**Kick-off: palletizing robot arm**

Our catalogue customers, the firms that build packing lines for food and household goods, want a five-axis robot arm that lifts cartons off a conveyor and stacks them on pallets. It comes ready to bolt down, with a vacuum gripper. Our existing controller cabinet drives it from outside a safety fence. We plan 300 a year.

What it must do:
- Carry 140 kg at the tool flange, gripper included, at 2850 mm reach from the swivel axis.
- Grip cartons whose tops lie 300 to 2000 mm above the floor, 1200 to 2300 mm from the swivel axis.
- Swivel through a full turn, so that pallets can stand on any side, and survive a runaway at full speed.
- Keep the load level, and tilt it by up to 8° for sloping conveyors.
- Swivel at 120°/s, move each arm link at 100°/s and turn the cartons at 360°/s.
- Return to a position within ±0.5 mm.
- Keep its grip if the power fails, and for 2 s if the air fails, so that the load can be set down.

What it must fit:
- Tool flange to ISO 9409-1-125-6-M10, as customers also mount their own grippers.
- 400 V three-phase, 3 kW mean draw, and compressed air at 6 bar.
- A foot within 1400 x 1100 mm, plugs included, bolted to a concrete floor.
- At most 1800 kg complete, for the customer's forklift.
- Dusty indoor halls, 5 to 40 °C, two shifts a day. All gears must take fresh grease without dismantling.

This is a middle-priced product. Cost matters, but an hour of standstill costs the customer more than a small saving on our side.

We are a machine builder with our own machining and welding shop. The volume doesn't pay for permanent moulds or dies for large parts, and our mills have limited travel, so long parts need extra set-ups.

# The design

## Where the shoulder must stand

The gripper's face hangs 312 mm below the wrist axis, so a carton top at 2000 mm puts the wrist at 2312 mm. I choose links of 1100 mm and 1617 mm (1610 along, 145 across), with the shoulder 240 mm ahead of the swivel axis. With the elbow at its widest permitted angle they span 2610 mm, which gives 2850 mm of reach.

With the robot on the floor, its shoulder is at 700 mm. The far top corner of the field is then 2616 mm away, just out of reach. On a 600 mm pedestal it is 2295 mm away. A 1000 mm pedestal fails at the near bottom corner: the crank would have to stand at 86°, and its range ends at 88°.

## Keeping weight off the elbow

| Choice | Taken | Alternative | Why it loses |
|---|---|---|---|
| Forearm drive | Motor on the shoulder line, crank and rear link | Motor and reducer at the elbow | The shoulder then holds the whole moment: at full reach, load and wrist (170 kg at 2.61 m) and this drive (95 kg at 1.04 m) make 5.3 kN m before the arm's own weight, against a rating of 4.9 |
| Levelling | Driven pitch axis | Passive levelling rods | Rods hold one angle; the brief wants 8° of tilt |
| Wrist motors | Behind the elbow, shafts through the forearm | On the wrist | 24 kg at 1.61 m adds 380 N m to the forearm drive |
| Swivel stop | Sliding dog | Fixed post | A Ø52 peg and a 36 mm post at 292 mm radius cost 17° of the turn |

The price is a crank, a link and a long drive line with three bevel pairs.

## Five axes: need against supply

Masses are estimates until parts are weighed.

| Axis | Need | Reducer rated / peak | Total ratio | Motor at top speed |
|---|---|---|---|---|
| J1 swivel | 7.7 kN m: about 2200 kg m² at full reach to 140°/s in 0.7 s | 3.1 / 7.8 kN m | 142 | 3320 rpm at 140°/s |
| J2 lower arm | 4.2 kN m, arm level | 4.9 / 12.3 kN m | 170 | 3260 rpm at 115°/s |
| J3 forearm | 3.2 kN m, forearm level | 4.9 / 12.3 kN m | 170 | 3825 rpm at 135°/s |
| J4 pitch | 275 N m with 140 kg 200 mm off centre | 412 / 1029 N m | 152 | 3420 rpm at 135°/s |
| J5 turn | 300 N m: 6.1 kg m² (140 kg, 600 x 400 mm) to full speed in 0.15 s | 412 / 1029 N m | 51 | 3590 rpm at 420°/s |

The bought servos run to 4000 rpm. A main motor's 34 N m gives 5.8 kN m through 170:1, more than the reducer's rating. Its 40 N m brake holds 6.8 kN m. But the motor is rated at 5.5 kW, and the swivel's ramp ends at 7.7 kN m x 2.44 rad/s = 19 kW, so the speeds under full load need a test. Before that, the need has to be set against the motor's torque curve; if it falls short, the ramp must be longer or the motor stronger. The J1 reducer's peak leaves only 2% on an estimated inertia, so the ramp has to be worked out again from weighed parts.

Peak torque sizes the structure. J3 puts 12.25 / 1.61 = 7.6 kN across the wrist. With the parallelogram folded to 20°, the rear link pulls 12.25 / (0.38 x sin 20°) = 94 kN. That load sits 39.5 mm out on each link pin, so the Ø60 section at its root sees 175 MPa. The pins are therefore tempered 42CrMo4; their fatigue strength, with the notch at the root, has yet to be worked out.

## A forearm with shafts inside

The forearm is an A356 casting; iron would weigh 2.7 times as much at the worst place. Its wall falls from 24 mm at the root to 10 mm at mid-length, which keeps the peak bending stress between 52 and 58 MPa along that part.

A Ø69.85 tube inside drives J4, and a Ø15 shaft inside the tube drives J5. The tube runs at up to 2730 rpm; its whirling speed is estimated at 3700 rpm. Two needle bearings steady the inner shaft between its ends. Tube and shaft are each located by one ball bearing behind their bevel gear, and their rear ends float, so the length of the forearm doesn't set the gear mesh.

## Stopping a runaway swivel

A peg under the turret pushes a dog along a guide. At 54 mm past the middle, the dog meets an aluminium honeycomb block. The block crushes at 50 MPa x 60 x 28 mm = 84 kN, and over 81 mm takes 6.8 kJ. The loaded arm at full reach and speed carries an estimated 6.6 kJ. The block is then renewed. But a runaway motor still pushes, so block and guide must grow to take its peak torque as well. They already fill the room between base and peg, so the base must change with them; their size, and the load on peg and base, have to be worked out.

J2, J3 and the parallelogram meet polyurethane buffers. These catch an overrun at about a third of full speed; above that, the controller and the brakes must stop the axis.

## Holding cartons that leak

Forty foam cells of 38 x 48 mm hold 71,700 mm² x 0.06 MPa = 4.3 kN at 0.6 bar. Each cell sits behind a Ø1 restrictor, so an uncovered cell costs little vacuum. The cells are grouped in four chambers with an ejector each. The air valve is open without power. A 10 l receiver under the pedestal's top feeds the ejectors if the supply fails.

## Materials for 300 a year

| Pieces | Material | Process and what it asks |
|---|---|---|
| Pedestal | S235 | Sawn tube, cut plate, welded; threads for the robot are tapped after welding |
| Base | Cast iron | Sand cast over one core |
| Turret, shoulder plates, arm, crank, link, elbow casing | Ductile iron | Sand cast; 1.5° draft, 2 to 3 mm stock on machined faces |
| Forearm, wrist housing, head | A356-T6 | Cored sand castings; the forearm is milled lying and its ends are jig-drilled |
| Spur gears | 16MnCr5 | Hobbed, case-hardened, ground |
| Shafts, pins, stop parts | 42CrMo4, C45 | Turned or milled; journals ground |
| Motor and side plates, gripper body, suction plate | 6061-T6 | Milled or laser-cut |
| Foam pad, panel gasket | Foam, NBR | Cut on steel-rule dies |
| Tool box | ASA | Printed |

Motors, reducers, bevel gears, bearings, seals, air parts and connectors are bought.

## Cables through a full turn

The trunk rises through an 88.9 mm bore on the swivel axis. Between its clamps it has 1065 mm to twist, so half a turn each way is 170° per metre. The wrist has its own harness, plugged on beside the air valve, so it can be changed alone.

## Building and servicing

1. Weld and anchor the pedestal; fit the receiver, base, J1 reducer and stop.
2. Lower the turret on; fit its motor, the shoulder plates, the reducers with arm and crank, and their motors.
3. Hang the elbow casing on its shaft, press both bearings on, then set the preload with shims under the caps. Close the parallelogram with the link.
4. Bolt on the forearm. Build the drive line into the wrist housing and shim the J4 bevel mesh on the bench, then slide both in.
5. Fit the wrist motors, head, J5 reducer, gripper and harnesses.

Seven grease chambers each have an inlet nipple, and one or two outlet plugs beyond the gears.

## Check against the brief

| Target | Verdict |
|---|---|
| 140 kg at 2850 mm | Reach met: 2850 mm. Load to be tested: J2 needs 4.2 and J3 3.2 of 4.9 kN m on estimated masses, but the forearm's fatigue life is open |
| Carton field | Met at all four corners: lower arm at 28 to 126° (range -10 to 145°), crank at 98 to 181° (range 88 to 200°) |
| Full turn | Met: 360°, stop 2° beyond each end |
| Runaway | Missed: the margin is 0.2 kJ with the motor already off, and a motor still pushing at its amplifier's peak (34 N m x 57 A / 23 A = 84 N m) would add 3.3 kJ, which makes 9.9 against 6.8 kJ |
| Tilt 8° | Met at 10° for conveyors that slope toward or away from the robot; missed for a sideways slope, which five axes can't follow. Question to the buyer: can every sloping conveyor point at the robot? |
| Swivel 120°/s | Geared for 140°/s; motor power in the ramp, and the foam's hold on a full load at 2300 mm, to be tested. At full reach a full load of cartons is limited to 106°/s |
| Links 100°/s, cartons 360°/s | Geared for 115, 135 and 420°/s. To be tested with a full load: lifting with the lower arm level takes 4.2 kN m x 1.75 rad/s = 7.3 kW from a 5.5 kW motor. If its overload curve doesn't allow that, J2 needs a larger one |
| ±0.5 mm | To be tested |
| Grip without power | Vacuum met: valve normally open. Sideways hold while the brakes stop a fast move: to be tested |
| Grip 2 s without air | To be tested: 12.7 l/s for 2 s takes the receiver from 6 to 3.5 bar. Missed if a hose on the arm bursts |
| Flange | Sizes met: six M10 on Ø125, pilot Ø80, pin Ø10. The H7 fits of pilot and pin hole aren't in the model yet and must be added |
| 400 V, 3 kW mean, air at 6 bar | Voltage met; draw to be tested. Air not shown: the ejectors are rated at 6 bar but get 5 at 760 l/min, so their vacuum at 5 bar has to be established |
| Foot | Met: 1260 x 912 mm with plugs, within 1400 x 1100 mm. The pull on its eight M20 anchors in the concrete has to be worked out |
| 1800 kg | Met: 1605 kg, estimated |
| Regreasing | Met for the gears; the elbow and link bearings have no nipples, so the life of their grease must be calculated, and nipples added if it is too short |
| Dust, 5 to 40 °C, two shifts | To be tested |
| Cost | Not costed |

Weak spots:
- **Grip sideways.** With 120 kg of cartons and an assumed friction of 0.5, the foam holds 13 m/s². Turning at 120°/s at full reach already needs 12.5 m/s², which leaves too little for braking. There the program must keep a full load under about 1 g, which means 106°/s at most. The brief's cartons lie no further out than 2300 mm, where 120°/s takes 2.09² x 2.3 = 10.1 m/s². That leaves √(13² - 10.1²) = 8.2 m/s² for braking, and braking as hard as the swivel's ramp takes 8.0, so the hold has to be tested on real cartons.
- **Burst hose.** A hose that bursts on the arm drops the load, so nobody may stand inside the fence. The wrist needs its own air store, with a non-return valve, a pressure switch on the grip signal and the air valve moved behind it, to feed the ejectors for 2 s while the load is set down. Its size and place have to be worked out, and its weight loads the arm beyond the 140 kg.
- **Forearm fatigue.** 58 MPa at peak torque is high for cast aluminium; at rated torque it is 23 MPa. It needs a life test.
- **Deburring.** Some short edges on the large castings are broken by hand before painting.

Open points, not yet in the model that follows:
- Stronger swivel stop: holds up release.
- Air store on the wrist: holds up release.
- H7 fits of the tool flange's pilot and pin hole: hold up release.

design.py (build123d, millimetres) builds the pieces and their assembly, and ends with product, the parts list, where each made piece names the folder of its shop programs. Its other words: bodies: what moves as one, the first standing still; joins: how the copies of a body hold; joints: a tree, each at 0 in the pose drawn; stops: copies that meet at the end of a range; loops: pins that close a linkage; couples: gears, screws, belts and cables; order: each copy with the way it comes from, and how far; show: about six seconds of the product at work; stands: false if it is held, hung or bolted down; mounted: what a wall, door or bench holds; yearly: how many are made in a year; spec: the ratings, loads, sizes and flows of such a product; drives: what moves each axis; tools: tool points with their payload; harnesses: wires and cables with their ends, holds and runs, cut to length; tolerances: datums, sizes and fits that matter, by piece. Part 1 of 5:

FILE: design.py
"""Five-axis palletizing robot, 140 kg at 2850 mm, on its pedestal and with a foam vacuum gripper."""

from collections import namedtuple
from functools import cache
from math import acos, atan2, cos, degrees, hypot, pi, radians, sin, tan

from build123d import *


# ---------------------------------------------------------------- axes and pose
PEDESTAL_H = 600
SHOULDER_OUT, SHOULDER_UP = 240, 700  # J2 from J1, and above the base's underside
ARM_L, CRANK_L = 1100, 380  # the sides of the parallelogram
FOREARM_L, FOREARM_UP = 1610, 145  # J4 from the elbow, along and across the forearm
FLANGE_DOWN = 215  # tool flange under J4
BASE_TURN, ARM_ANGLE, CRANK_ANGLE, FOREARM_ANGLE = -5, 103.5, 132, -49.5
ARM_ENDS, CRANK_ENDS = (-10, 145), (88, 200)  # J2 155 and J3 112 degrees, from level
SPREAD_ENDS = (20, 143.5)  # from the lower arm to the crank; the wide end makes the reach 2850
WRIST_TILT, OVERRUN = 10, 2  # J4 from plumb; a buffer is met so far past a range

# ---------------------------------------------------------------- shop and standard sizes
DRAFT, STOCK, LEAD_IN = 1.5, 3, 0.5
EDGE_BREAK, ROUGH_BREAK = 0.5, 1  # chamfers on milled edges, and on cast or torch-cut ones
CAST_BREAK = 1.5  # what facing leaves of a cast-in chamfer
CAST_CHAMFER = STOCK + CAST_BREAK
PRESS, PLAY = 0.02, 0.04  # on a shaft's diameter
SHIM, CONTACT_T = 0.5, 0.7  # a pack of DIN 988 rings, chosen at assembly; a DIN 6798 washer
RING_GRIP = 0.03  # a housing for a pressed bearing ring, N7
PITCH = {3: 0.5, 4: 0.7, 5: 0.8, 6: 1, 8: 1.25, 10: 1.5, 12: 1.75, 16: 2, 20: 2.5}
CLEAR = {3: 3.4, 4: 4.5, 5: 5.5, 6: 6.6, 8: 9, 10: 11, 12: 13.5, 16: 17.5, 20: 24}
CAP_HEAD = {3: (5.5, 2.5), 4: (7, 3), 5: (8.5, 4), 6: (10, 5), 8: (13, 6), 10: (16, 8), 12: (18, 10), 16: (24, 14), 20: (30, 17)}  # ISO 4762
LOW_HEAD = {16: (24, 12, 9)}  # DIN 7984
Key = namedtuple("Key", "width height sunk hub")
KEYS = {15: Key(5, 5, 3, 2.3), 24: Key(8, 7, 4, 3.3), 30: Key(8, 5, 3.1, 2), 35: Key(10, 8, 5, 3.3)}  # DIN 6885 A, by shaft; on 30 the low form
Ring = namedtuple("Ring", "bore d width")
Holes = namedtuple("Holes", "plane spots d depth tapped drilled", defaults=[False, 0])  # into the plane, against its normal; drilled: a way beyond the thread
Seat = namedtuple("Seat", "plane d depth")  # a bored seat with a lead-in
Groove = namedtuple("Groove", "seat d z width")  # from the seat's diameter to its own, and from z upward
Circlip = namedtuple("Circlip", "seat groove width t rim")
GEAR_CLIP, JOURNAL_CLIP = Circlip(30, 28.6, 1.6, 1.5, 3.5), Circlip(17, 16.2, 1.1, 1, 2.3)  # DIN 471
SLEEVE_CLIP, NOSE_CLIP, SNAP_RING = Circlip(62, 65, 2.15, 2, 5.5), Circlip(35, 37, 1.6, 1.5, 3.4), Circlip(32, 33.1, 1.3, 1.2, 2)  # DIN 472, and SB without lugs
CENTRE = [(0, 0)]
LOW, HIGH = (Align.CENTER, Align.CENTER, Align.MIN), (Align.CENTER, Align.CENTER, Align.MAX)
WAYS = {"+X": (1, 0, 0), "-X": (-1, 0, 0), "+Y": (0, 1, 0), "-Y": (0, -1, 0), "+Z": (0, 0, 1), "-Z": (0, 0, -1)}


def facing(way, x=0, y=0, z=0):
    """The plane through a point that looks that way; its x is the piece's X, or Y on an end face."""
    return Plane((x, y, z), x_dir=WAYS["+Y" if "X" in way else "+X"], z_dir=WAYS[way])


def polar(radius, angle):
    return radius * cos(radians(angle)), radius * sin(radians(angle))


def circle_of(d, count, first=0):
    return [polar(d / 2, first + 360 * k / count) for k in range(count)]


def grid(xs, ys):
    return [(x, y) for x in xs for y in ys]


def both(*sizes):
    return [side * size for size in sizes for side in (-1, 1)]


def four_sides(out, along):
    return grid(both(out), along) + grid(along, both(out))


def mirrored(spots):
    """The pattern as the mating face sees it."""
    return [(x, -y) for x, y in spots]


def grease_way(plane, length, spots=CENTRE):
    return Holes(plane, spots, 8, 10, True, length)


# ---------------------------------------------------------------- bought drives
# Motors: flange face at z = 0, shaft toward +z.
Motor = namedtuple("Motor", "square flange flats body cap dome pilot circle bolt shaft shoulder shaft_l end_screw rotor")
MAIN_MOTOR = Motor(174, 18, 166, 188, 82, 34, 114.3, 200, 12, 35, 12, 79, 12, 96)
WRIST_MOTOR = Motor(130, 12, 124, 150, 76, 20, 110, 145, 8, 24, 21, 62, 8, 68)
POWER_SOCKET, SIGNAL_SOCKET, SOCKET_H = 56, 18, 8  # behind the cap's rim
CAP_CIRCLE, CAP_SCREW_L = 136, 90  # four M4 screws hold a main motor's cap
Plug = namedtuple("Plug", "d rise tail thread")
POWER_PLUG, SIGNAL_PLUG = Plug(34, 52, 34, 23), Plug(20, 20, 22, 12)

# Two-stage cycloidal reducers: input face at z = 0; the case as (diameter, to z) from case_from; ring: the two ball bearings of an input that no motor carries
Reducer = namedtuple("Reducer", "length case_from case inside carrier sun flange groove seal case_holes carrier_holes ring rings_at", defaults=[None, ()])
SWIVEL_MOTOR_ANGLE = 220
SWIVEL_BOLTS = [polar(157, a) for a in (*range(-52, 53, 13), *range(180, 89, -15), 255, 270)]  # clear of the motor and the cheeks
SHOULDER_BOLTS = [polar(108, 90 * side + 10.5 * k) for side in range(4) for k in range(-2, 3)]
WRIST_BOLTS = circle_of(98, 12, 15)
SWIVEL_RV = Reducer(125, 12, [(390, 45), (440, 75), (390 - PLAY, 93), (378, 120)], 364, 344, 150, (45, 75), (390, 85), 13,
                    Holes(facing("-Z", z=45), circle_of(415, 24, 7.5), CLEAR[12], 30), Holes(facing("-Z"), SWIVEL_BOLTS, 16, 32, True), Ring(140, 175, 18), (10, 97))
SHOULDER_RV = Reducer(130, 9, [(320, 15), (370, 40), (320 - PLAY, 58), (308, 125)], 294, 270, 56, (15, 40), (320, 50), 9,
                      Holes(facing("-Z", z=15), circle_of(348, 24, 7.5), CLEAR[12], 25), Holes(facing("-Z"), SHOULDER_BOLTS, 12, 26, True))
WRIST_RV = Reducer(60, 1, [(134 - PLAY, 8), (166, 23), (134, 55)], 127, 116, 20, (8, 23), (134, 4.5), 51,
                   Holes(facing("+Z", z=23), circle_of(150, 8, 22.5), CLEAR[8], 15), Holes(facing("+Z", z=60), WRIST_BOLTS, 8, 16, True), Ring(15, 32, 9), (6, 45))
PILOT_DEEP, GEAR_SPIGOT, SHOULDER_INLET = 20, 136, [polar(112, 31)]

Gear = namedtuple("Gear", "module teeth face bore")
SWIVEL_PINION, CENTRE_GEAR = Gear(2.5, 26, 30, 35), Gear(2.5, 104, 30, 106)
WRIST_PINION, TUBE_WHEEL, SHAFT_WHEEL = Gear(2, 32, 18, 24), Gear(2, 40, 18, 30), Gear(2, 40, 14, 15)
HEAD_GEAR, IDLER = Gear(2, 27, 16, 15), Gear(2, 27, 16, 32)
BACKLASH, BEVEL_BACKLASH = 0.08, 0.12  # of a ground spur pair, in modules; of a shimmed bevel pair
Bevel = namedtuple("Bevel", "teeth mate face bore front back hub")  # front and back of the bore from the cone's tip
BEVEL_MODULE = 2.5
MITRE_SEAT, WHEEL_SEAT = 38, 54  # mounting distances; the shims behind each gear set its mesh
MITRE, PITCH_WHEEL = Bevel(20, 20, 10, 15, 19.5, MITRE_SEAT - SHIM, 24), Bevel(39, 26, 13, 15, 35.5, WHEEL_SEAT - SHIM, 26)
PITCH_PINION = Bevel(26, 39, 13, TUBE_WHEEL.bore, 44, 70, 44)
RATIOS = {"J1": 35.6, "J2": 170, "J3": 170, "J4": 81, "J5": 41}  # of the reducers alone

ELBOW_BEARING, LINK_BEARING = Ring(65, 100, 23), Ring(50, 80, 20)  # 32013 X, 32010 X
TUBE_BEARING, SMALL_BEARING, HEAD_BEARING, THRUST_BEARING = Ring(35, 62, 14), Ring(15, 32, 9), Ring(55, 80, 13), Ring(17, 35, 10)  # 6007, 6002, 6911, 6003
NEEDLE, NOSE_NEEDLE, STEADY_NEEDLE = Ring(15, 21, 12), Ring(17, 23, 12), Ring(15, 21, 16)  # HK1512, HK1712, HK1516-2RS
TUBE_SEAL, ELBOW_SEAL, LINK_SEAL, HEAD_SEAL = Ring(100, 120, 12), Ring(75, 95, 10), Ring(60, 72, 8), Ring(55, 80, 8)  # DIN 3760
DRIVE_SEAL, SHAFT_SEAL, NOSE_SEAL, CROSS_SEAL = Ring(42, 55, 8), Ring(15, 26, 7), Ring(17, 30, 7), Ring(20, 32, 7)  # DIN 3760
ELBOW_ABUTMENT, LINK_ABUTMENT = 90, 72  # the bore of caps and shims, which clears the roller cages
DOWEL_D, DOWEL_L = 10, 30  # ISO 2338

# ---------------------------------------------------------------- pedestal (floor at z = 0)
TOP_W, TOP_D, TOP_T = 850, 780, 25.4
FLOOR_W, FLOOR_D, FLOOR_R, FLOOR_T = 1260, 900, 30, 19.05
LEG, RAIL_W, LEG_WALL = 152.4, 101.6, 6.35
LEG_X, LEG_Y = 335, 300
LEG_L = PEDESTAL_H - TOP_T - FLOOR_T
GUSSET_W, GUSSET_H, GUSSET_T = 190, 520, 12.7
GUSSET_SLOPE = [(GUSSET_W, 20), (20, GUSSET_H)]  # its free edge; the others are welded
ANCHORS = Holes(facing("+Z", z=FLOOR_T), grid(both(560), both(130, 390)), CLEAR[20], FLOOR_T)
FLOOR_WINDOWS, FLOOR_WINDOW_SIZE = grid(both(140), [0]), (180, 400, 60)  # the bridge between them carries the trunk's post
RECEIVER_D, RECEIVER_L, RECEIVER_Y, RECEIVER_DOWN, RECEIVER_FOOT, RECEIVER_BOLTS = 168, 500, 160, 95, 5, grid(both(266), both(16))  # under the top plate

# ---------------------------------------------------------------- base (underside at z = 0, panel toward -y)
BASE_W, BASE_BACK, BASE_FRONT, BASE_H, BASE_WALL = 520, -360, 250, 206, 24
FEET_W, FOOT_D, FOOT_H, FOOT_Y = 806, 140, 40, 150
NECK_D, NECK_H, WELL_FLOOR, CEILING = 464, 250, 193, 174
FOOT_BOLTS = grid(both(365), both(FOOT_Y - 36, FOOT_Y + 36))
FOOT_HOLES = Holes(facing("+Z", z=FOOT_H), FOOT_BOLTS, CLEAR[20], FOOT_H)
FOOT_SPOTS = Holes(facing("+Z", z=FOOT_H + STOCK), FOOT_BOLTS, 42, STOCK)
BASE_PILOT = Seat(facing("+Z", z=NECK_H), SWIVEL_RV.groove[0], PILOT_DEEP)
BASE_TAPS = Holes(BASE_PILOT.plane, SWIVEL_RV.case_holes.spots, 12, 24, True)
TUBE_SEAT = Seat(facing("+Z", z=WELL_FLOOR), TUBE_SEAL.bore, 24)
NECK_FOOT, NECK_TOP = BASE_H - 10, NECK_H + STOCK
BASE_DRAIN = grease_way(Plane((0, NECK_D / 2, (NECK_FOOT + NECK_TOP) / 2), x_dir=WAYS["+X"], z_dir=(0, NECK_TOP - NECK_FOOT, 6)), 42)

# J1's stop: the turret's peg pushes a dog along its guide to a buffer, so that J1 makes a whole turn first.
PEG_R, PEG_D, PEG_L = 292, 52, 28
PEG_FLANGE, PEG_FLANGE_T, PEG_BOLTS = 88, 14, circle_of(69, 8, 22.5)
DOG_L, DOG_W, DOG_H, NOSE_L, NOSE_W, NOSE_H, DOG_PLAY, DOG_BUFFER_L = 90, 60, 27.5, 36, 40, 69, 0.5, 116
DOG_TRAVEL = round(polar(PEG_R, OVERRUN)[1] + (PEG_D + NOSE_L) / 2)
GUIDE_L, GUIDE_W, GUIDE_H = 502, 92, 40
GUIDE_SEAT = facing("+Z", 0, -PEG_R, BASE_H - STOCK)
GUIDE_TAPS = Holes(GUIDE_SEAT, grid(both(235), both(24)), 16, 25, True)

PANEL_W, PANEL_H, PANEL_Z, PANEL_T, GASKET_T = 480, 166, 113, 6.35, 1.5
WINDOW_W, WINDOW_H = 432, 118
PANEL_FACE = facing("-Y", y=BASE_BACK, z=PANEL_Z)
PANEL_TAPS = Holes(PANEL_FACE, grid((-229, -85, 70, 229), both(72)), 6, 14, True)
Socket = namedtuple("Socket", "length screws")  # heavy-duty connectors, sizes 16 B and 10 B
LARGE_SOCKET, SMALL_SOCKET, SOCKET_W, SOCKET_UP, HOOD_H = Socket(93, 103), Socket(73, 83), 43, 28, 66
HOOD_THREAD, POWER_CABLE_D, SIGNAL_CABLE_D = 32, 24, 17
LARGE_SOCKETS, SMALL_SOCKETS = [(-192, 12), (-122, 12)], [(-52, -8)]
BATTERY_AT, BATTERY_W = (40, -4), 78
MANIFOLD_AT, MANIFOLD_L, MANIFOLD_FOOT, AIR_PORT, AIR_INLET = (155, 72), 128, 14, (28, -40), -26
AIR_PORTS = [(AIR_PORT[0], AIR_PORT[1] - 24 * k) for k in range(3)]  # through the panel: to the arm, to the receiver, and the pressure switch
EARTH_AT = (104, 20)
BASE_CLIP = facing("-Z", y=-190, z=118)

# ---------------------------------------------------------------- turret (J1 reducer's face at z = 0)
TURRET_UP = NECK_H + SWIVEL_RV.flange[1]
SHOULDER_Z = SHOULDER_UP - TURRET_UP
RIM_D, RIM_LOW, RIM_TOP, DECK_Z, MOTOR_Z = 556, -48, -12, 75, 115
CHEEK_D, DRUM_IN, CHEEK_IN, CHEEK_OUT = 410, 158, 192, 230
# The near cheek alone swings the arm round J1, so in front of its buffer post it is as thick as its drum
CHEEK_ROOM = [(-240, CHEEK_IN, 188), (500, CHEEK_IN), (500, -DRUM_IN), (SHOULDER_OUT, -DRUM_IN), (SHOULDER_OUT, -CHEEK_IN), (-240, -CHEEK_IN, 188)]
# z, rear, front, half width, rear radius, front radius
TURRET_ROWS = [(-20, -267, 272, 265, 262, 260), (45, -266, 326, 256, 253, 135), (125, -264, 374, 241, 238, 50),
               (205, -262, 392, 229, 226, 32), (290, -260, 398, 227, 224, 24), (380, -258, 400, 226, 223, 22)]
TURRET_ROOM = [(-10, -233, 236, 232, 228, 226), (54, -232, 302, 226, 222, 100)]
SWOOP = [(-300, 123), (-92, 123, 57), (8, 353, 19), (55, 367), (55, 420), (-300, 420)]
TONGUE_TIP = facing("+X", 437, 0, -25)
TONGUE = [(150, -215), (330, -42, 120), *[(TONGUE_TIP.origin.X, y, 8) for y in both(22)], (330, 42, 120), (150, 215)]
PEG_SEAT, PEG_PAD_D = Seat(facing("-Z", PEG_R, 0, RIM_LOW - 1), PEG_FLANGE, PEG_FLANGE_T), 108
PEG_TAPS = Holes(PEG_SEAT.plane.offset(-PEG_FLANGE_T), PEG_BOLTS, 8, 13, True)
SWIVEL_GEARS_APART = SWIVEL_PINION.module * (SWIVEL_PINION.teeth + CENTRE_GEAR.teeth) / 2
SWIVEL_MOTOR_AT = polar(SWIVEL_GEARS_APART, SWIVEL_MOTOR_ANGLE)
SWIVEL_MOTOR_SEAT = Seat(facing("+Z", *SWIVEL_MOTOR_AT, MOTOR_Z), MAIN_MOTOR.pilot, 10)
SWIVEL_MOTOR_TAPS = Holes(SWIVEL_MOTOR_SEAT.plane, circle_of(MAIN_MOTOR.circle, 4), 12, 22, True)
MOTOR_PAD, MOTOR_PAD_R = 182, 25
TURRET_PILOT = Seat(facing("-Z", z=-8), SWIVEL_RV.carrier, 8)
CHAMBER_D, CHAMBER_H = 276, 53
TURRET_SEAL_SEAT = Seat(facing("-Z", z=CHAMBER_H), TUBE_SEAL.d, 14)
TURRET_HOLES = Holes(facing("+Z", z=DECK_Z - 5), SWIVEL_BOLTS, CLEAR[16], DECK_Z - 5)
TURRET_SPOTS = Holes(facing("+Z", z=MOTOR_Z + STOCK), SWIVEL_BOLTS, 32, MOTOR_Z + STOCK - DECK_Z + 5)
CHEEK_BOLTS = [polar(185, half + 25 * k) for half in (90, 270) for k in range(-3, 4)]
CHEEK_FACES = [facing("-Y", SHOULDER_OUT, -CHEEK_OUT, SHOULDER_Z), facing("+Y", SHOULDER_OUT, CHEEK_OUT, SHOULDER_Z)]
CHEEK_BORE = 330
LEAD_HOLE, LEAD_HOLE_D = (123, 158), 48
BUFFER_L, BUFFER_W, BUFFER_H, LOW_BUFFER_H, BUFFER_PLATE_T, BUFFER_BOLTS = 100, 36, 55, 30, 5, grid(both(32), [0])
BUFFER_R, BUFFER_ANGLE, STOP_Y, POST_W = 215, 21, 90, 70  # the buffers of J2 and J3 face their lugs squarely, so far from straight down
POST_FACES = [Plane(Pos(SHOULDER_OUT, 0, SHOULDER_Z) * Rot(0, -side * BUFFER_ANGLE, 0) * facing(way, -side * BUFFER_H, y, -BUFFER_R).location)
              for way, side in (("-X", -1), ("+X", 1)) for y in both(STOP_Y)]
POST_POCKETS, POST_POCKET_SIZE, POST_POCKET_TOP = grid([SHOULDER_OUT], both(130)), (32, 140), 122  # each post is cored from below
# Pads for transport brackets: x, z, out from the middle, width, height, holes
TURRET_PADS = [(-28, 58, 263, 44, 84, grid([0], both(24))), (112, 52, 261, 86, 44, grid(both(22), [0])), (254, 116, 254, 92, 84, grid(both(28), both(25)))]
TURRET_GREASE = Holes(facing("+Z", z=DECK_Z), [(-70, 85), (100, -45)], 8, DECK_Z - CHAMBER_H, True)
TURRET_DRAINS = Holes(facing("+Z", z=DECK_Z), [polar(215, a) for a in (-42, -26, 26, 42, 135, 160, 185)], 8, DECK_Z - CHAMBER_H)
BRACKET_T, BRACKET_W, BRACKET_L, BRACKET_TIP, BRACKET_R, BRACKET_CLIP = 6.35, 50, 74, 15, 6.5, 240  # it stands between the hubs, so that the trunk has length to twist
BRACKET_TAPS = Holes(facing("+Z", 45, 0, DECK_Z).rotated((0, 0, -90)), grid([0], (48, 76)), 8, 12, True)
CLIP_ASIDE, POST_CLIP = 8, 140  # the post in the pedestal is a lower bracket, with its clip on the J1 axis
POST_TAPS = Holes(facing("+Z", -CLIP_ASIDE, 0, FLOOR_T), BRACKET_TAPS.spots, 8, FLOOR_T, True)
DECK_CLIP_FACES = [facing("+Z", x, y, DECK_Z).rotated((0, 0, turn)) for x, y, turn in ((-20, 70, 0), (80, -100, 90), (80, 100, 90))]
RATING_FACE, RATING_SIZE, RATING_T = Plane((-132, -231, 35), x_dir=(*polar(1, -28), 0), z_dir=(*polar(1, -118), 0.12)), (80, 42), 1.52

# shoulder plate (outer face at z = 0)
PLATE_RIM, DISH_DEEP, DISH_D, PLATE_DEEP = 25, 40, 244, 68
PLATE_BACK, PLATE_PARTING = facing("-Z", z=-PLATE_RIM), -PLATE_RIM - STOCK
PLATE_PILOT = Seat(facing("-Z", z=-PLATE_DEEP - 6), SHOULDER_RV.carrier, 6)
PLATE_BORE = Seat(facing("-Z", z=-PLATE_DEEP), MAIN_MOTOR.pilot, PLATE_DEEP - DISH_DEEP)
PLATE_HOLES = [Holes(facing("+Z"), CHEEK_BOLTS, 20, 11), Holes(facing("+Z", z=-11), CHEEK_BOLTS, CLEAR[12], PLATE_RIM - 11),
               Holes(facing("+Z", z=-DISH_DEEP), SHOULDER_BOLTS, CLEAR[12], PLATE_DEEP - DISH_DEEP),
               Holes(facing("+Z", z=-DISH_DEEP), circle_of(MAIN_MOTOR.circle, 4, 45), 12, 20, True)]
REDUCER_OUT = CHEEK_OUT + PLATE_RIM - PLATE_DEEP
PLATE_GREASE = grease_way(facing("+Z", z=-DISH_DEEP), PLATE_DEEP - DISH_DEEP, SHOULDER_INLET)
PLATE_TAPS = Holes(facing("+Z"), [polar(185, a) for a in (-4, 4, 83, 176, 184)], 8, 12, True)  # for the lifting eye and the mastering fixture

# ---------------------------------------------------------------- links (x along the link, +z toward the near side)
HUB_D, HUB_FACE, HUB_BACK, HUB_FLOOR = 386, REDUCER_OUT - SHOULDER_RV.flange[1], 35, 52
HUB_GREASE = [(-60, -115), (-60, 115)]
ARM_PARTING, ARM_WALL, EAR_D, EAR_IN, EAR_OUT, CROTCH = 68, 12, 172, 74, 156, 860
# x, front, back, far, near
ARM_ROWS = [(122, -165, 180, 42, 141), (155, -166, 163, 42, 141), (195, -168, 118, 42, 140), (250, -173, 77, 36, 136), (320, -181, 46, 12, 128),
            (410, -189, 23, -30, 118), (520, -190, 13, -66, 110), (630, -182, 12, -88, 109), (740, -159, 22, -120, 126),
            (850, -134, 41, -147, 147), (930, -116, 55, -151, 151), (1010, -98, 68, -151, 151), (1100, -80, 80, -151, 151)]
ARM_WINDOWS = [(375, -70, 150), (870, -35, 120)]  # x, y, length of the harness's ways in and out
ARM_WINDOW_W = 60
ARM_PADS = Holes(facing("+Z", z=EAR_OUT), [(932, 18), (928, -78)], CLEAR[8], 2 * EAR_OUT)
ARM_CLIPS = [facing("-Z", 228, -78, 22), facing("-Z", 975, -18, -174)]
BACK_SLOPE = 9
ARM_BACK = Plane((1010, 69, 112), x_dir=(*polar(1, BACK_SLOPE), 0), z_dir=(*polar(1, BACK_SLOPE + 90), tan(radians(DRAFT))))
BACK_BOSS_H, BACK_BOSS_STOCK, BACK_LAND = 4, 2, 16  # a land is milled on each boss for its screw's head
ARM_BACK_LANDS = Plane(ARM_BACK.offset(BACK_BOSS_H).origin, x_dir=ARM_BACK.x_dir, z_dir=(*polar(1, BACK_SLOPE + 90), 0))
ARM_BACK_TAPS = Holes(ARM_BACK_LANDS, [*grid((-165, -28, 26, 80), [0]), (-344, 27)], 6, 10, True)
EAR_FACES = [facing("+Z", ARM_L, 0, EAR_OUT), facing("-Z", ARM_L, 0, -EAR_OUT)]
EAR_SEAT_DEEP, EAR_CORE = 42, ELBOW_SEAL.d - 2 * STOCK
# The hollow follows the ring round each elbow bearing, so that its wall is even
EAR_RING = [(-56, -120), (20, -120), (20, 120), (-68, 120), (-68, 44, 6), (-80, 22, 40), (-80, -26, 40), (-56, -60, 8)]
ELBOW_CAP_D, ELBOW_CAP_T, ELBOW_CAP_SPIGOT, ELBOW_CAP_BOLTS = 164, 14, 16, circle_of(134, 6)

EYE_D, EYE_NEAR, EYE_FAR, CRANK_PARTING = 116, 10, -60, -47
CRANK_ROWS = [(130, -122, 122, -112, -37), (180, -97, 97, -110, -37), (225, -81, 81, -100, -36), (262, -71, 71, -78, -18),
              (300, -63, 63, -59, 4), (340, -58, 58, -57, 7), (380, -54, 54, -57, 7)]
PIN_D, PIN_DEEP, PIN_WALL = 70, 53, 8
LINK_W, LINK_T, LINK_EYE_T, LINK_BOW, LINK_KNEE, LINK_BEND = 112, 56, 70, 103, 165, 190
LINK_Z = EYE_FAR - 4 - LINK_EYE_T / 2
LINK_PANEL = (630, 66, 14)  # length, width, depth
LINK_LIP, LINK_SPACER_L, LINK_CAP_BOLTS = 13, 5, circle_of(97, 4, 45)  # the lip holds the seal clear of the roller cage of the 32010 X

# The parallelogram's stops: folded, the crank meets a buffer on the lower arm's horn; spread, the rear link meets one on the crank's hub
FOLDED, SPREAD, HORN_T, HORN_ROOT = SPREAD_ENDS[0] - OVERRUN, SPREAD_ENDS[1] + OVERRUN, 28, 76
HORN_FACE = Plane(Rot(0, 0, FOLDED) * Pos(274, -70, -44) * Rot(0, 0, 12) * Rot(-DRAFT, 0, 0) * facing("+Y").offset(-LOW_BUFFER_H).location)
SPREAD_R = polar(CRANK_L, SPREAD)[1] + LINK_BOW - LINK_W / 2
SPREAD_FACE = Plane(Rot(0, 0, -SPREAD) * Pos(0, SPREAD_R, LINK_Z) * Rot(-DRAFT, 0, 0) * facing("+Y").offset(-BUFFER_H).location)

# elbow casing and forearm (elbow at the origin)
TAIL = polar(CRANK_L, CRANK_ANGLE - FOREARM_ANGLE)
TONGUE_HALF, TAIL_NEAR, GEARBOX_BACK, ROOT_X, ROOT_D, ROOT_T = 66, 36, -150, 38, 192, 22
GEARBOX_W, GEARBOX_H, MOTOR_PLATE_T = 284, 172, 15
# x, half height, half width, corner radius
CASING_ROWS = [(GEARBOX_BACK - STOCK, GEARBOX_H / 2 - CAST_CHAMFER, GEARBOX_W / 2 - CAST_CHAMFER, 26), (GEARBOX_BACK + CAST_BREAK, GEARBOX_H / 2, GEARBOX_W / 2, 30),
               (-92, GEARBOX_H / 2, GEARBOX_W / 2, 30), (-50, 86, 92, 56), (20, 85, 85, 78)]
CASING_ROOM = [(GEARBOX_BACK - 50, 64, 120, 20), (-94, 64, 120, 20), (-90, 60, 114, 20)]
TAIL_PLATE = [(TAIL[0], TAIL[1] - 54), (0, -72), (0, 100), (-140, 100), (-140, 50, 8), (TAIL[0], TAIL[1] + 54)]
TAIL_BAND = [(-325, -44, 10), (-225, -22, 60), (-140, 12, 40), (-80, 90), (-136, 90), (-136, 46, 8), (-325, 38, 10)]
TAIL_POCKET = [(-310, -44, 16), (-92, -48, 16), (-92, 34, 16), (-310, 22, 16)]
CASING_RELIEF = (-46, 33)
EAR_ROOM = EAR_D / 2 + 8  # clears the lower arm's ears and the screw boss on the near one, as cast
CASING_PADS = [facing("+Z", -219, 20, 62), facing("+Z", -126, 108, 146), facing("+Z", -114, 160, 146), facing("+Z", -18, 172, 95)]
CASING_FLAT, CASING_FLAT_SIZE = facing("+Z", 26, FOREARM_UP, ROOT_D / 2 + 2), (14, 64)
CASING_CLIP = facing("-Z", -46, 190, -150)
ROOT_FLAT, LAND_R, ROOT_BOLTS = 68, 4, four_sides(82, (-24, 0, 24))
ROOT_DOWELS, CUFF_DOWELS = circle_of(160, 2, 45), circle_of(124, 2, 45)  # they centre and clock the forearm, which is too long to stand on the mill for pilots
PLATE_BOLTS = grid(both(74), (-100, 0, 100))
PLATE_DOWELS = [(74, 50), (-74, -40)]
WRIST_MOTORS_APART = WRIST_PINION.module * (WRIST_PINION.teeth + TUBE_WHEEL.teeth) / 2
NECK_L, NECK_R, CUFF_D, CUFF_T = 185, 52, 152, 22
CUFF_X = FOREARM_L - NECK_L
CUFF_FLAT, CUFF_BOLTS, FLAT_W = 53, four_sides(62, both(18)), 19.05
# x, rise of the middle, radius, wall
FOREARM_ROWS = [(50, 0, 68, 24), (170, 0, 67, 22), (320, 0, 68, 19), (480, 1, 68, 16), (640, 2, 68, 13), (800, 3, 68, 10), (930, 4, 67, 10), (1030, 5, 65, 10),
                (1100, 9, 65, 10), (1155, 18, 72, 10), (1210, 29, 82, 10), (1270, 34, 87, 10), (1335, 33, 87, 10), (1378, 22, 80, 10), (1412, 3, 68, 10)]
CUFF_BORE, PAD_STOCK, PAD_EDGE = 86, 2, 4
FOREARM_CLIPS = [facing("+Y", x, FOREARM_UP + up) for x, up in ((345, 71), (680, 72), (1010, 72), (1320, 123))]
FOREARM_PADS = [facing("+Y", 490, FOREARM_UP + 72), facing("-Y", 1195, FOREARM_UP - 58)]
VALVE_PAD = facing("+Y", 1165, FOREARM_UP + 104)
VALVE_TAPS = Holes(VALVE_PAD, grid(both(14), [0]), 4, 9, True)
DRAIN = facing("+Z", 1380, FOREARM_UP + 12, 83)

# ---------------------------------------------------------------- wrist (J4 at the origin)
BARREL_D, BARREL_NEAR, BARREL_FAR, WRIST_FLANGE_D = 132, 58, -56, 172
NECK_FLAT, NECK_FLAT_W = [(-88, -57), (-44, -50.5, 8), (-33, -60)], 44  # cast under the neck, where the head's dome comes at the end of J4's range
SLEEVE_COLLAR, SLEEVE_COLLAR_T, SLEEVE_NOSE, SLEEVE_BOLTS = 100, 4, 63, circle_of(90, 6)
PINION_SHIM_T = 0.61  # one of 0.3 to 0.91, chosen on the bench
SEAL_LEDGE, BARREL_LIP, BARREL_MOUTH, CARTRIDGE_NOSE = 34, 2, 74, 34
HEAD_W, HEAD_IN, HEAD_OUT, HEAD_LOW, POCKET_FLOOR, LUG_Y = 160, -62, -113, -148, -80, 105
GEAR_STEP = HEAD_GEAR.module * HEAD_GEAR.teeth
LAY_Z = -2 * GEAR_STEP
POCKET_W, POCKET_H = 98, 174
CARTRIDGE_BOLTS, CARTRIDGE_FLATS = grid(both(37), [0]), 62
POCKET_FLANGE, IDLER_FLATS, IDLER_FLANGE_T, IDLER_BOLTS = 88, 44, 6, grid(both(36), both(11))
COVER_T = 4.76
COVER_BOLTS = [polar(68, a) for a in (0, 50, 130, 180)] + grid(both(68), (-66, -124))
SIDE_T, SIDE_BOLTS, SIDE_DOWELS, LUG_W, LUG_H = 19, grid(both(18, 52), (-105, -133)), grid(both(35), [-119]), 136, 56
STAY_W, STAY_T, STAY_TOP, STAY_LOW = 44, 3.04, grid(both(12), [-84]), grid(both(12), [-215])
FLANGE_D, FLANGE_T, FLANGE_PILOT, FLANGE_BOLTS, FLANGE_PIN = 160, 15, 80, circle_of(125, 6, 30), [(62.5, 0)]  # ISO 9409-1-125-6-M10
BOX_W, BOX_H, BOX_D, BOX_WALL, BOX_Z = 122, 180, 24, 2.5, -52
BOX_BOLTS, LID_BOLTS, BOARD_BOLTS = grid(both(54), both(62)), grid(both(54), both(83)), grid(both(30), both(25))
BOARD_W, BOARD_H, BOARD_T, BOARD_UP = 70, 60, 1.6, 10

# ---------------------------------------------------------------- gripper (top face at z = 0)
SWIVEL_D, SWIVEL_H = 188, 40
GRIP_W, GRIP_D, GRIP_H, GRIP_SKIN, SIEVE_T, FOAM_T = 520, 380, 44, 12, 3.04, 10
CHAMBERS, CHAMBER_SIZE = grid(both(130), both(120)), (226, 106)
GRIP_WINDOWS, WINDOW_SIZE = grid(both(168), [0]), (104, 110)
SIEVE_BOLTS = grid((-250, -100, 100, 250), (-181, 0, 181))
SUCTION_HOLES, CELL_SIZE = grid(both(36, 82, 128, 174, 220), both(88, 144)), (38, 48)
RESTRICTORS = Holes(facing("-Z"), SUCTION_HOLES, 1, SIEVE_T)  # a cell that no carton covers leaks only 8 l/min
# Hoses, fittings and sensor lie low: with J4 at the end of its range they turn under the forearm.
VACUUM_PORTS, FITTING_H, VACUUM_HOSE_L, SENSOR_H = grid(both(210), both(135)), 16, 138, 20
EJECTORS, EJECTOR_SIZE = grid(both(82), both(165)), (80, 40, 48)
SENSOR_AT, FEED_X, FEED_Z, ROTOR_FOOT = (-252, 110), 70, 8, 164
CLIP_T = 2
TRUNK_D, BRANCH_D, ARM_LOOM_D, MOTOR_LOOM_D, TOOL_LOOM_D, DECK_LOOM_D = 29, 20, 22, 16, 16, 13  # bundles in their clips


def clip_hole(plane, bundle):
    """The tapped hole of a cable clip whose cable runs along the plane's x."""
    return Holes(plane, [(0, bundle / 2 + 9)], 6, 10, True)


# ================================================================ features
def outline(points, plane=Plane.XY):
    """A sketch through corners (x, y), or (x, y, radius) where they are rounded."""
    with BuildSketch(plane) as sketch:
        Polygon(*[p[:2] for p in points], align=None)
        for x, y, radius in (p for p in points if len(p) == 3):
            fillet(sketch.vertices().sort_by_distance((x, y, 0))[0], radius)
    return sketch.sketch


def oblong(plane, width, height, radius, spots=CENTRE, turn=0):
    with BuildSketch(plane) as sketch:
        with Locations(*spots):
            RectangleRounded(width, height, radius, rotation=turn)
    return sketch.sketch


def discs(plane, d, spots=CENTRE):
    with BuildSketch(plane) as sketch:
        with Locations(*spots):
            Circle(d / 2)
    return sketch.sketch


def spin(profile, plane=Plane.XY, mode=Mode.ADD):
    """Revolves corners (radius, height) about the plane's normal."""
    revolve(outline(profile, Plane(plane.origin, x_dir=plane.x_dir, z_dir=-plane.y_dir)), Axis(plane.origin, plane.z_dir), mode=mode)


def chamfered(profile):
    """A turned profile with each corner (radius, z, chamfer) broken; a negative chamfer is the radius of a shoulder's fillet."""
    points = []
    for before, corner, after in zip(profile[-1:] + profile, profile, profile[1:] + profile[:1]):
        if len(corner) == 2 or corner[2] < 0:
            points.append((*corner[:2], *map(abs, corner[2:])))
            continue
        for other in (before, after):
            share = corner[2] / hypot(other[0] - corner[0], other[1] - corner[1])
            points.append((corner[0] + (other[0] - corner[0]) * share, corner[1] + (other[1] - corner[1]) * share))
    return points


def sleeve(bore, d, low, high):
    return [(bore / 2, low), (d / 2, low), (d / 2, high), (bore / 2, high)]


def drill(*patterns):
    """Plain holes, or threads at their major diameter with the tap drill three pitches deeper."""
    for holes in patterns:
        extrude(discs(holes.plane, holes.d, holes.spots), -holes.depth, mode=Mode.SUBTRACT)
        if holes.tapped:
            extrude(discs(holes.plane, tap_drill(holes.d), holes.spots), -max(holes.depth + 3 * PITCH[holes.d], holes.drilled), mode=Mode.SUBTRACT)


def drill_to_point(*patterns):
    """Blind holes that end in the drill's cone."""
    for plane, spots, d, depth, *_ in patterns:
        for spot in spots:
            spin([(0, 0), (d / 2, 0), (d / 2, -depth), (0, -depth - 0.3 * d)], plane.shift_origin(plane.from_local_coords(spot)), Mode.SUBTRACT)


def tap_drill(d):
    return round(d - PITCH[d] + 0.01, 1)


def bore(*seats):
    for plane, d, depth in seats:
        spin([(0, -depth), (d / 2, -depth), (d / 2, -LEAD_IN), (d / 2 + LEAD_IN, 0), (0, 0)], plane, Mode.SUBTRACT)


def groove(clip, z, side=1):
    """A circlip's groove, above or below the face at z that it keeps."""
    return Groove(clip.seat, clip.groove, z - clip.width * (side < 0), clip.width)


def cut_grooves(*grooves):
    for seat, d, z, width in grooves:
        spin(sleeve(*sorted((d, 2 * seat - d)), z, z + width), mode=Mode.SUBTRACT)


def face_off(plane, d, height=12):
    """Takes the machining stock off a round face."""
    extrude(discs(plane, d), height, mode=Mode.SUBTRACT)


def break_rim(plane, d):
    """Chamfers the cast rim of a machined round face."""
    spin([(d / 2 - ROUGH_BREAK - 1, 1), (d / 2 + 1, -ROUGH_BREAK - 1), (d / 2 + 1, 1)], plane, Mode.SUBTRACT)


def cast_corner(radius, stock):
    """Two corners of a flange's profile: a chamfer that runs from the stock on its face to below the finished face."""
    return [(radius - stock - CAST_BREAK, stock), (radius, -CAST_BREAK)]


def drill_chamfered(holes):
    bore(*[Seat(holes.plane.shift_origin(holes.plane.from_local_coords(spot)), holes.d, holes.depth) for spot in holes.spots])


def break_edges(plate, size=EDGE_BREAK):
    """Chamfers the outline and the windows of a plate on both faces."""
    levels = plate.edges().group_by(Axis.Z)
    chamfer(levels[0] + levels[-1], size)


def lean(height):
    return abs(height) * tan(radians(DRAFT))


def drum(d, low, high, parting, edge, at=(0, 0)):
    """A round boss along z, drafted both ways from the parting."""
    spin([(0, low), (d / 2 - lean(parting - low), low, edge), (d / 2, parting), (d / 2 - lean(high - parting), high, edge), (0, high)], facing("+Z", *at))


def boss(plane, d, depth, spots=CENTRE, slope=6, edge=2):
    """Cast pads whose tops lie in the plane."""
    for spot in spots:
        spin([(0, 0), (d / 2, 0, edge), (d / 2 + depth / slope, -depth), (0, -depth)], plane.shift_origin(plane.from_local_coords(spot)))


def blend(casting, radius=2):
    """Rounds the corner where the last feature meets the rest."""
    fillet(casting.edges(Select.NEW), radius)


def slab(sketch, up, down, edge=0):
    """A plate drafted both ways from its sketch, with rounded edges."""
    with BuildPart() as plate:
        extrude(sketch, up, taper=DRAFT)
        extrude(sketch, -down, taper=DRAFT)
        if edge:
            levels = plate.edges().group_by(Axis((0, 0, 0), sketch.faces()[0].normal_at()))
            fillet(levels[0] + levels[-1], edge)
    return plate.part


def box_section(x, y0, y1, z0, z1, parting, radius):
    """A link's section at x: a box with round corners whose sides lean in from the parting."""
    up, down = lean(z1 - parting), lean(parting - z0)
    return outline([(y0, parting), (y0 + down, z0, radius), (y1 - down, z0, radius), (y1, parting), (y1 - up, z1, radius), (y0 + up, z1, radius)], Plane.YZ.offset(x))


def ridge(plane, half):
    """Leaves stock on an end face that is drafted both ways along the plane's x."""
    roof = [(-half, 2), (0, 2 + lean(half)), (half, 2), (half, 12), (-half, 12)]
    extrude(outline(roof, Plane(plane.origin, x_dir=plane.x_dir, z_dir=-plane.y_dir)), half, both=True, mode=Mode.SUBTRACT)


def bolt_flats(plane, flat, radius=0):
    """Four milled lands behind a flange, for its screw heads."""
    floor = [(x, flat, radius) if radius else (x, flat) for x in (0, FLAT_W)]
    for along in both(plane.x_dir, plane.y_dir):
        extrude(outline([*floor, (FLAT_W, 2 * flat), (0, 2 * flat)], Plane(plane.origin, x_dir=plane.z_dir, z_dir=along)), 2 * flat, both=True, mode=Mode.SUBTRACT)


def first_of(dowels):
    return dowels._replace(spots=dowels.spots[:1])


def dowel_slot(dowels):
    """The second dowel of a pair only clocks the piece."""
    (x0, y0), (x1, y1) = dowels.spots
    with BuildSketch(dowels.plane) as slot:
        with Locations((x1, y1)):
            SlotOverall(dowels.d + 3, dowels.d + PRESS, rotation=degrees(atan2(y1 - y0, x1 - x0)))
    return slot.sketch


def hole_and_slot(dowels):
    drill(first_of(dowels))
    extrude(dowel_slot(dowels), -dowels.depth, mode=Mode.SUBTRACT)


def buffer_taps(face):
    return Holes(face, BUFFER_BOLTS, 8, 13, True)


# ================================================================ castings: the outside as cast, the cores, and the machined piece
@cache
def base_outside():
    with BuildPart() as base:
        under = Plane.XY.offset(-STOCK)
        back = BASE_BACK - STOCK - lean(BASE_H)
        extrude(outline([(-BASE_W / 2, back, 18), (BASE_W / 2, back, 18), (BASE_W / 2, BASE_FRONT, 70), (-BASE_W / 2, BASE_FRONT, 70)], under), BASE_H + STOCK, taper=DRAFT)
        fillet(base.edges().group_by(Axis.Z)[-1], 9)
        spin([(0, NECK_FOOT), (NECK_D / 2 + 3, NECK_FOOT), (NECK_D / 2 - 3, NECK_TOP), (0, NECK_TOP)])
        blend(base, 8)
        for y in both(FOOT_Y):
            extrude(oblong(under, FEET_W, FOOT_D, 24, [(0, y)]), FOOT_H + 2 * STOCK, taper=2 * DRAFT)
            blend(base, 8)
            loft([oblong(Plane.XY.offset(z), w, t, 5, [(0, y)]) for z, w, t in ((FOOT_H, FEET_W - 30, 24), (BASE_H - 30, BASE_W - 20, 16))])
            blend(base, 3)
    return base.part


@cache
def base_core():
    with BuildPart() as core:
        room = (BASE_W - 2 * BASE_WALL, BASE_FRONT - BASE_BACK - 2 * BASE_WALL)
        extrude(oblong(facing("+Z", 0, (BASE_FRONT + BASE_BACK) / 2, -STOCK), *room, 50), CEILING + STOCK, taper=DRAFT)
        fillet(core.edges().group_by(Axis.Z)[-1], 10)
        spin([(0, 162), (66, 162, 4), (72, 186), (0, 186)], mode=Mode.SUBTRACT)
        spin([(0, 0), (28, 0, 3), (34, -60), (0, -60)], BASE_CLIP.shift_origin(BASE_CLIP.from_local_coords((14, 0))), Mode.SUBTRACT)
        well = BASE_PILOT.d / 2 - STOCK
        spin([(0, 150), (54, 150), (54, 162), (44, 162, 6), (44, WELL_FLOOR), (well, WELL_FLOOR, 6), (well, NECK_H + STOCK), (well - 3, NECK_H + 40), (0, NECK_H + 40)])
        extrude(oblong(PANEL_FACE.offset(-70), WINDOW_W, WINDOW_H, 12), 110)
    return core.part


BASE_CLIP_TAP = clip_hole(BASE_CLIP.rotated((0, 0, 90)), TRUNK_D)


def make_base():
    with BuildPart() as base:
        add(base_outside())
        add(base_core(), mode=Mode.SUBTRACT)
        face_off(facing("-Z"), 2 * FEET_W)
        face_off(BASE_PILOT.plane, NECK_D + 20)
        face_off(PANEL_FACE, 2 * BASE_W)
        extrude(oblong(GUIDE_SEAT, 2 * BASE_W, GUIDE_W + 8, 1), 2 * STOCK, mode=Mode.SUBTRACT)
        bore(BASE_PILOT, TUBE_SEAT)
        drill(FOOT_SPOTS, FOOT_HOLES, BASE_TAPS, PANEL_TAPS, BASE_CLIP_TAP, BASE_DRAIN, GUIDE_TAPS)
    return base.part


def turret_pad_taps(side):
    return [Holes(facing("-Y" if side < 0 else "+Y", x, side * out, z), spots, 10, 12, True) for x, z, out, _, _, spots in TURRET_PADS]


def turret_section(z, rear, front, half, rear_r, front_r):
    return outline([(rear, -half, rear_r), (front, -half, front_r), (front, half, front_r), (rear, half, rear_r)], Plane.XY.offset(z))


def turret_tongue():
    with BuildPart() as tongue:
        extrude(outline(TONGUE, Plane.XY.offset(TONGUE_TIP.origin.Z)), 12, both=True)
        extrude(outline([(0, -11.5), (230, -7), (230, 7), (0, 11.5), (-230, 7), (-230, -7)], TONGUE_TIP), -300, mode=Mode.INTERSECT)
    return tongue.part


def peg_pad():
    with BuildPart() as pad:
        add(slab(oblong(Plane.XZ, PEG_PAD_D + 20, 26, 4, [(PEG_R, PEG_SEAT.plane.origin.Z - STOCK + 13)]), PEG_PAD_D, PEG_PAD_D))
        extrude(discs(PEG_SEAT.plane, PEG_PAD_D), 30, both=True, mode=Mode.INTERSECT)
    return pad.part


@cache
def turret_outside():
    with BuildPart() as turret:
        loft([turret_section(*row) for row in TURRET_ROWS])
        for y in both(RIM_D / 2):
            loft([outline(SWOOP, Plane.XZ), outline([(x + lean(y), z - lean(y), *r) for x, z, *r in SWOOP], Plane.XZ.offset(y))], mode=Mode.SUBTRACT)
        spin([(0, RIM_LOW), (RIM_D / 2, RIM_LOW, 5), (RIM_D / 2, RIM_TOP, 7), (RIM_D / 2 - 22, RIM_TOP + 9), (0, RIM_TOP + 9)])
        blend(turret, 8)
        add(turret_tongue())
        blend(turret)
        add(peg_pad())
        out = CHEEK_OUT + STOCK
        cheek = [(0, out), *[(r, CHEEK_OUT + z) for r, z in cast_corner(CHEEK_D / 2, STOCK)]]
        spin([*[(r, -z) for r, z in cheek], (CHEEK_D / 2 + lean(out), 0), *reversed(cheek)], facing("-Y", SHOULDER_OUT, 0, SHOULDER_Z))
        for side in (-1, 1):
            for taps, (_, _, _, width, height, _) in zip(turret_pad_taps(side), TURRET_PADS):
                loft([oblong(taps.plane, width, height, 10), oblong(taps.plane.offset(-60), width + 16, height + 16, 18)])
                blend(turret)
        loft([oblong(Plane(Pos(Y=y) * RATING_FACE.location), *[size + rim for size in RATING_SIZE], rim / 2 + 2) for y, rim in ((0, 6), (20, 20))])
    return turret.part


def stop_post(plane):
    """The section of the rib under a hub that carries its two buffers."""
    flank = [POST_FACES[-1].from_local_coords((0, v)) for v in both(BUFFER_W / 2 + 3)]
    side = [(POST_W / 2, DECK_Z), *[(p.X - SHOULDER_OUT, p.Z) for p in flank]]
    return outline([(SHOULDER_OUT + x, z) for x, z in side] + [(SHOULDER_OUT - x, z) for x, z in reversed(side)], plane)

@cache
def turret_top_core():
    """The room between the cheeks, the tub round the J1 motor's pad, and the ways through the cheeks."""
    with BuildPart() as core:
        extrude(outline(CHEEK_ROOM, Plane.XY.offset(DECK_Z)), SHOULDER_Z - DECK_Z + CHEEK_D / 2 + 40)
        pad = oblong(SWIVEL_MOTOR_SEAT.plane.offset(-CAST_BREAK), MOTOR_PAD - 4, MOTOR_PAD - 4, MOTOR_PAD_R, turn=45)
        extrude(pad, DECK_Z - MOTOR_Z, mode=Mode.SUBTRACT)
        extrude(pad, CAST_CHAMFER, taper=45, mode=Mode.SUBTRACT)
        for face in CHEEK_FACES:
            inner = DRUM_IN - CHEEK_OUT
            spin([(HUB_D / 2 - 4, 0), (HUB_D / 2 - 4, inner), (CHEEK_D / 2 + 4, inner), (CHEEK_D / 2 + 6, 0)], face, Mode.SUBTRACT)
        extrude(discs(facing("-Y", SHOULDER_OUT, 0, SHOULDER_Z), HUB_D - 3), CHEEK_IN, both=True)
        for y in (BUFFER_L / 2 - STOP_Y + 2, CHEEK_IN):
            extrude(stop_post(Plane.XZ.offset(-y)), CHEEK_IN - STOP_Y + BUFFER_L / 2 + 2, mode=Mode.SUBTRACT)
        extrude(discs(facing("-Y", SHOULDER_OUT, 0, SHOULDER_Z), CHEEK_BORE - 2 * STOCK), CHEEK_OUT + STOCK, both=True)
        for way in ("-Y", "+Y"):
            spin([(0, 0), (LEAD_HOLE_D / 2 + 6, 0), (LEAD_HOLE_D / 2 - 1, 270), (0, 270)], facing(way, LEAD_HOLE[0], 0, LEAD_HOLE[1]))
    return core.part


@cache
def turret_under_core():
    """The skirt round the reducer, the lightening groove, the pockets in the buffer posts, the gear chamber and the pinion's well."""
    with BuildPart() as core:
        roof = TURRET_PILOT.plane.origin.Z
        pilot = TURRET_PILOT.d / 2 - STOCK
        loft([turret_section(*row) for row in TURRET_ROOM])
        groove = outline([(193, roof - 4), (400, roof - 4), (400, CHAMBER_H), (195, CHAMBER_H, 6)], Plane.XZ.rotated((0, 0, SWIVEL_MOTOR_ANGLE + 17)))
        revolve(groove, Axis.Z, 326, mode=Mode.INTERSECT)
        extrude(oblong(Plane.XY.offset(CHAMBER_H - 1), *POST_POCKET_SIZE, 14, POST_POCKETS), POST_POCKET_TOP - CHAMBER_H + 1, taper=2 * DRAFT)
        fillet(core.edges().group_by(Axis.Z)[-1], 8)
        spin([(0, RIM_LOW - 40), (244, RIM_LOW - 40), (240, roof, 8), (pilot, roof), (pilot, -STOCK), (CHAMBER_D / 2 + 1, -STOCK), (CHAMBER_D / 2, CHAMBER_H, 4),
              (54, CHAMBER_H), (54, DECK_Z), (0, DECK_Z)])
        spin([(0, 14), (42, 14, 4), (52, MOTOR_Z + 30), (0, MOTOR_Z + 30)], facing("+Z", *SWIVEL_MOTOR_AT))
    return core.part


def cheek_seat(face):
    return Seat(face, CHEEK_BORE, CHEEK_OUT - CHEEK_IN + 1)


def cheek_taps(face):
    return Holes(face, CHEEK_BOLTS, 12, 24, True)


def cheek_vents(face):
    return Holes(face, CHEEK_BOLTS, 8, CHEEK_OUT - CHEEK_IN)


def make_turret():
    with BuildPart() as turret:
        add(turret_outside())
        add(turret_top_core(), mode=Mode.SUBTRACT)
        add(turret_under_core(), mode=Mode.SUBTRACT)
        extrude(oblong(SWIVEL_MOTOR_SEAT.plane, MOTOR_PAD, MOTOR_PAD, MOTOR_PAD_R, turn=45), 60, mode=Mode.SUBTRACT)
        for face in CHEEK_FACES:
            face_off(face, CHEEK_D + 4)
            bore(cheek_seat(face))
            drill(cheek_taps(face), cheek_vents(face))
        face_off(PEG_SEAT.plane, PEG_PAD_D + 4)
        bore(TURRET_PILOT, TURRET_SEAL_SEAT, SWIVEL_MOTOR_SEAT, PEG_SEAT)
        drill(TURRET_SPOTS, TURRET_HOLES, SWIVEL_MOTOR_TAPS, TURRET_GREASE, TURRET_DRAINS, BRACKET_TAPS, *map(buffer_taps, POST_FACES), *turret_pad_taps(-1), *turret_pad_taps(1))
        drill(PEG_TAPS, *[clip_hole(plane, DECK_LOOM_D) for plane in DECK_CLIP_FACES])
    return turret.part


@cache
def shoulder_plate_outside():
    with BuildPart() as plate:
        rim, back, hole = PLATE_PARTING, PLATE_PILOT.plane.origin.Z, MAIN_MOTOR.pilot / 2 - STOCK
        spin([(0, STOCK - DISH_DEEP), (DISH_D / 2, STOCK - DISH_DEEP), (DISH_D / 2 + 3, -14, 8), (DISH_D / 2 + 20, 0, 10), (CHEEK_D / 2 - 1, 0, 6), (CHEEK_D / 2, rim),
              (CHEEK_BORE / 2 + STOCK, rim), (CHEEK_BORE / 2 + 2, rim - 14), (CHEEK_BORE / 2 - 5, rim - 19), (CHEEK_BORE / 2 - 8, back, 3),
              (PLATE_PILOT.d / 2 - STOCK, back), (PLATE_PILOT.d / 2 - 4, -PLATE_DEEP - STOCK), (0, -PLATE_DEEP - STOCK)])
    return plate.part


def make_shoulder_plate():
    with BuildPart() as plate:
        add(shoulder_plate_outside())
        face_off(facing("+Z", z=-DISH_DEEP), DISH_D - 1)
        spin(sleeve(CHEEK_BORE - PLAY, CHEEK_D + 10, -PLATE_DEEP, -PLATE_RIM), mode=Mode.SUBTRACT)
        break_rim(PLATE_BACK, rim_d(PLATE_BACK, CHEEK_D, PLATE_PARTING))
        bore(PLATE_PILOT, PLATE_BORE)
        drill_chamfered(PLATE_HOLES[0])
        drill(*PLATE_HOLES[1:], PLATE_GREASE, PLATE_TAPS)
    return plate.part


def hub_face(side):
    return facing("+Z" if side > 0 else "-Z", z=side * HUB_FACE)


def hub_seat(side):
    return Seat(hub_face(side), SHOULDER_RV.groove[0], PILOT_DEEP)


def hub_taps(side):
    return Holes(hub_face(side), SHOULDER_RV.case_holes.spots, 12, 24, True)


def hub_grease(side):
    return Holes(facing("-Z" if side > 0 else "+Z", z=side * HUB_BACK), HUB_GREASE, 8, HUB_FLOOR - HUB_BACK, True)


def lug_planes(ends):
    """Each stop lug stands along -y of its plane, with its back toward that side of x."""
    return [(way, Plane.XY.rotated((0, 0, way * BUFFER_ANGLE - angle))) for way, angle in ((1, ends[0] - OVERRUN), (-1, ends[1] + OVERRUN))]


def cast_hub(side, parting, ends):
    """The pot round a shoulder reducer, with a stop lug for each end of the range."""
    drum(HUB_D, *sorted((side * HUB_BACK, side * (HUB_FACE + STOCK))), parting, 4)
    rim, (low, high) = BUFFER_R + BUFFER_W / 2, sorted(side * STOP_Y + z for z in both(BUFFER_L / 2))
    for way, plane in lug_planes(ends):
        lug = [(0, -150), (0, -rim, 3), (way * 24, 3 - rim, 8), (way * 76, -145)]
        add(slab(outline(lug[::way], plane.offset(parting)), high - parting, parting - low))


def hub_room(side):
    room = SHOULDER_RV.groove[0] / 2 - STOCK
    spin([(0, HUB_FLOOR - HUB_FACE), (room, HUB_FLOOR - HUB_FACE, 6), (room, STOCK), (room - 3, 40), (0, 40)], hub_face(side))


def rim_d(face, d, parting):
    """What the draft leaves of a drum's diameter at its face."""
    return d - 2 * lean(face.origin.Z - parting)


def machine_hub(side, parting):
    face_off(hub_face(side), HUB_D + 10)
    break_rim(hub_face(side), rim_d(hub_face(side), HUB_D, parting))
    bore(hub_seat(side))
    drill(hub_taps(side), hub_grease(side))


def back_boss(x, y):
    """The boss of a blanking screw runs on to the parting; its other edges are chamfered."""
    low = ARM_BACK.origin.Z - ARM_PARTING
    with BuildPart() as pad:
        extrude(outline([(x - 7, y - 8, 6), (x + 7, y - 8, 6), (x + 9, low), (x - 9, low)]), -10 - BACK_BOSS_STOCK)
        chamfer(pad.edges().group_by(Axis.Z)[-1].sort_by(Axis.Y)[:-1], BACK_BOSS_STOCK + ROUGH_BREAK)
    return pad.part


@cache
def lower_arm_outside():
    with BuildPart() as arm:
        loft([box_section(*row, ARM_PARTING, 18) for row in ARM_ROWS])
        cast_hub(1, ARM_PARTING, ARM_ENDS)
        drum(EAR_D, -EAR_OUT - STOCK, EAR_OUT + STOCK, ARM_PARTING, 3, (ARM_L, 0))
        for spot in ARM_PADS.spots:
            boss(ARM_PADS.plane, 34, 12, [spot])
            blend(arm)
        for spot in ARM_BACK_TAPS.spots:
            add(ARM_BACK.offset(BACK_BOSS_H + BACK_BOSS_STOCK) * back_boss(*spot))
        for plane in ARM_CLIPS:
            boss(plane, 48, 30, [(0, 10)])
            blend(arm, 5)
        extrude(horn_root(), HORN_ROOT + BUFFER_W / 2 + 2, taper=DRAFT)
    return arm.part


def horn_root():
    """The horn's section where it leaves the lower arm's far wall; inside the arm it goes on as a rib to the near wall."""
    plane = Plane(HORN_FACE.from_local_coords((0, -HORN_ROOT)), x_dir=HORN_FACE.x_dir, z_dir=WAYS["-Z"])
    return oblong(plane, BUFFER_L + 12, HORN_T, 4, [(0, HORN_T / 2)])


def fork_gap(grow):
    return outline([(CROTCH - grow, -EAR_IN - grow, 30 + grow), (ARM_L + 130, -EAR_IN - grow), (ARM_L + 130, EAR_IN + grow), (CROTCH - grow, EAR_IN + grow, 30 + grow)], Plane.XZ.offset(25))


@cache
def lower_arm_core():
    """The hollow of the beam and of both ears, its windows, and the gap of the fork."""
    with BuildPart() as core:
        loft([box_section(x, y0 + ARM_WALL, y1 - ARM_WALL - 1, z0 + ARM_WALL, z1 - ARM_WALL, ARM_PARTING, 10) for x, y0, y1, z0, z1 in ARM_ROWS[2:]])
        extrude(outline(EAR_RING, facing("+Z", ARM_L)), EAR_OUT, both=True, mode=Mode.SUBTRACT)
        extrude(horn_root(), 120, both=True, mode=Mode.SUBTRACT)
        extrude(fork_gap(ARM_WALL), 150, both=True, mode=Mode.SUBTRACT)
        extrude(fork_gap(0), 150, both=True)
        extrude(discs(facing("+X", CROTCH - 30, -46), 70), 40)
        for (x, y, length), (start, end) in zip(ARM_WINDOWS, ((60, -80), (-100, -190))):
            extrude(oblong(facing("-Z", x, y, start), length, ARM_WINDOW_W, 28), start - end, taper=DRAFT)
    return core.part


@cache
def hub_core(side):
    with BuildPart() as core:
        hub_room(side)
    return core.part


def ear_seat(face):
    return Seat(face, ELBOW_BEARING.d - RING_GRIP, EAR_SEAT_DEEP)


def ear_seal_seat(face):
    return Seat(face.offset(-EAR_SEAT_DEEP), ELBOW_SEAL.d, ELBOW_SEAL.width + 1)


def ear_taps(face):
    return Holes(face, ELBOW_CAP_BOLTS, 8, 18, True)
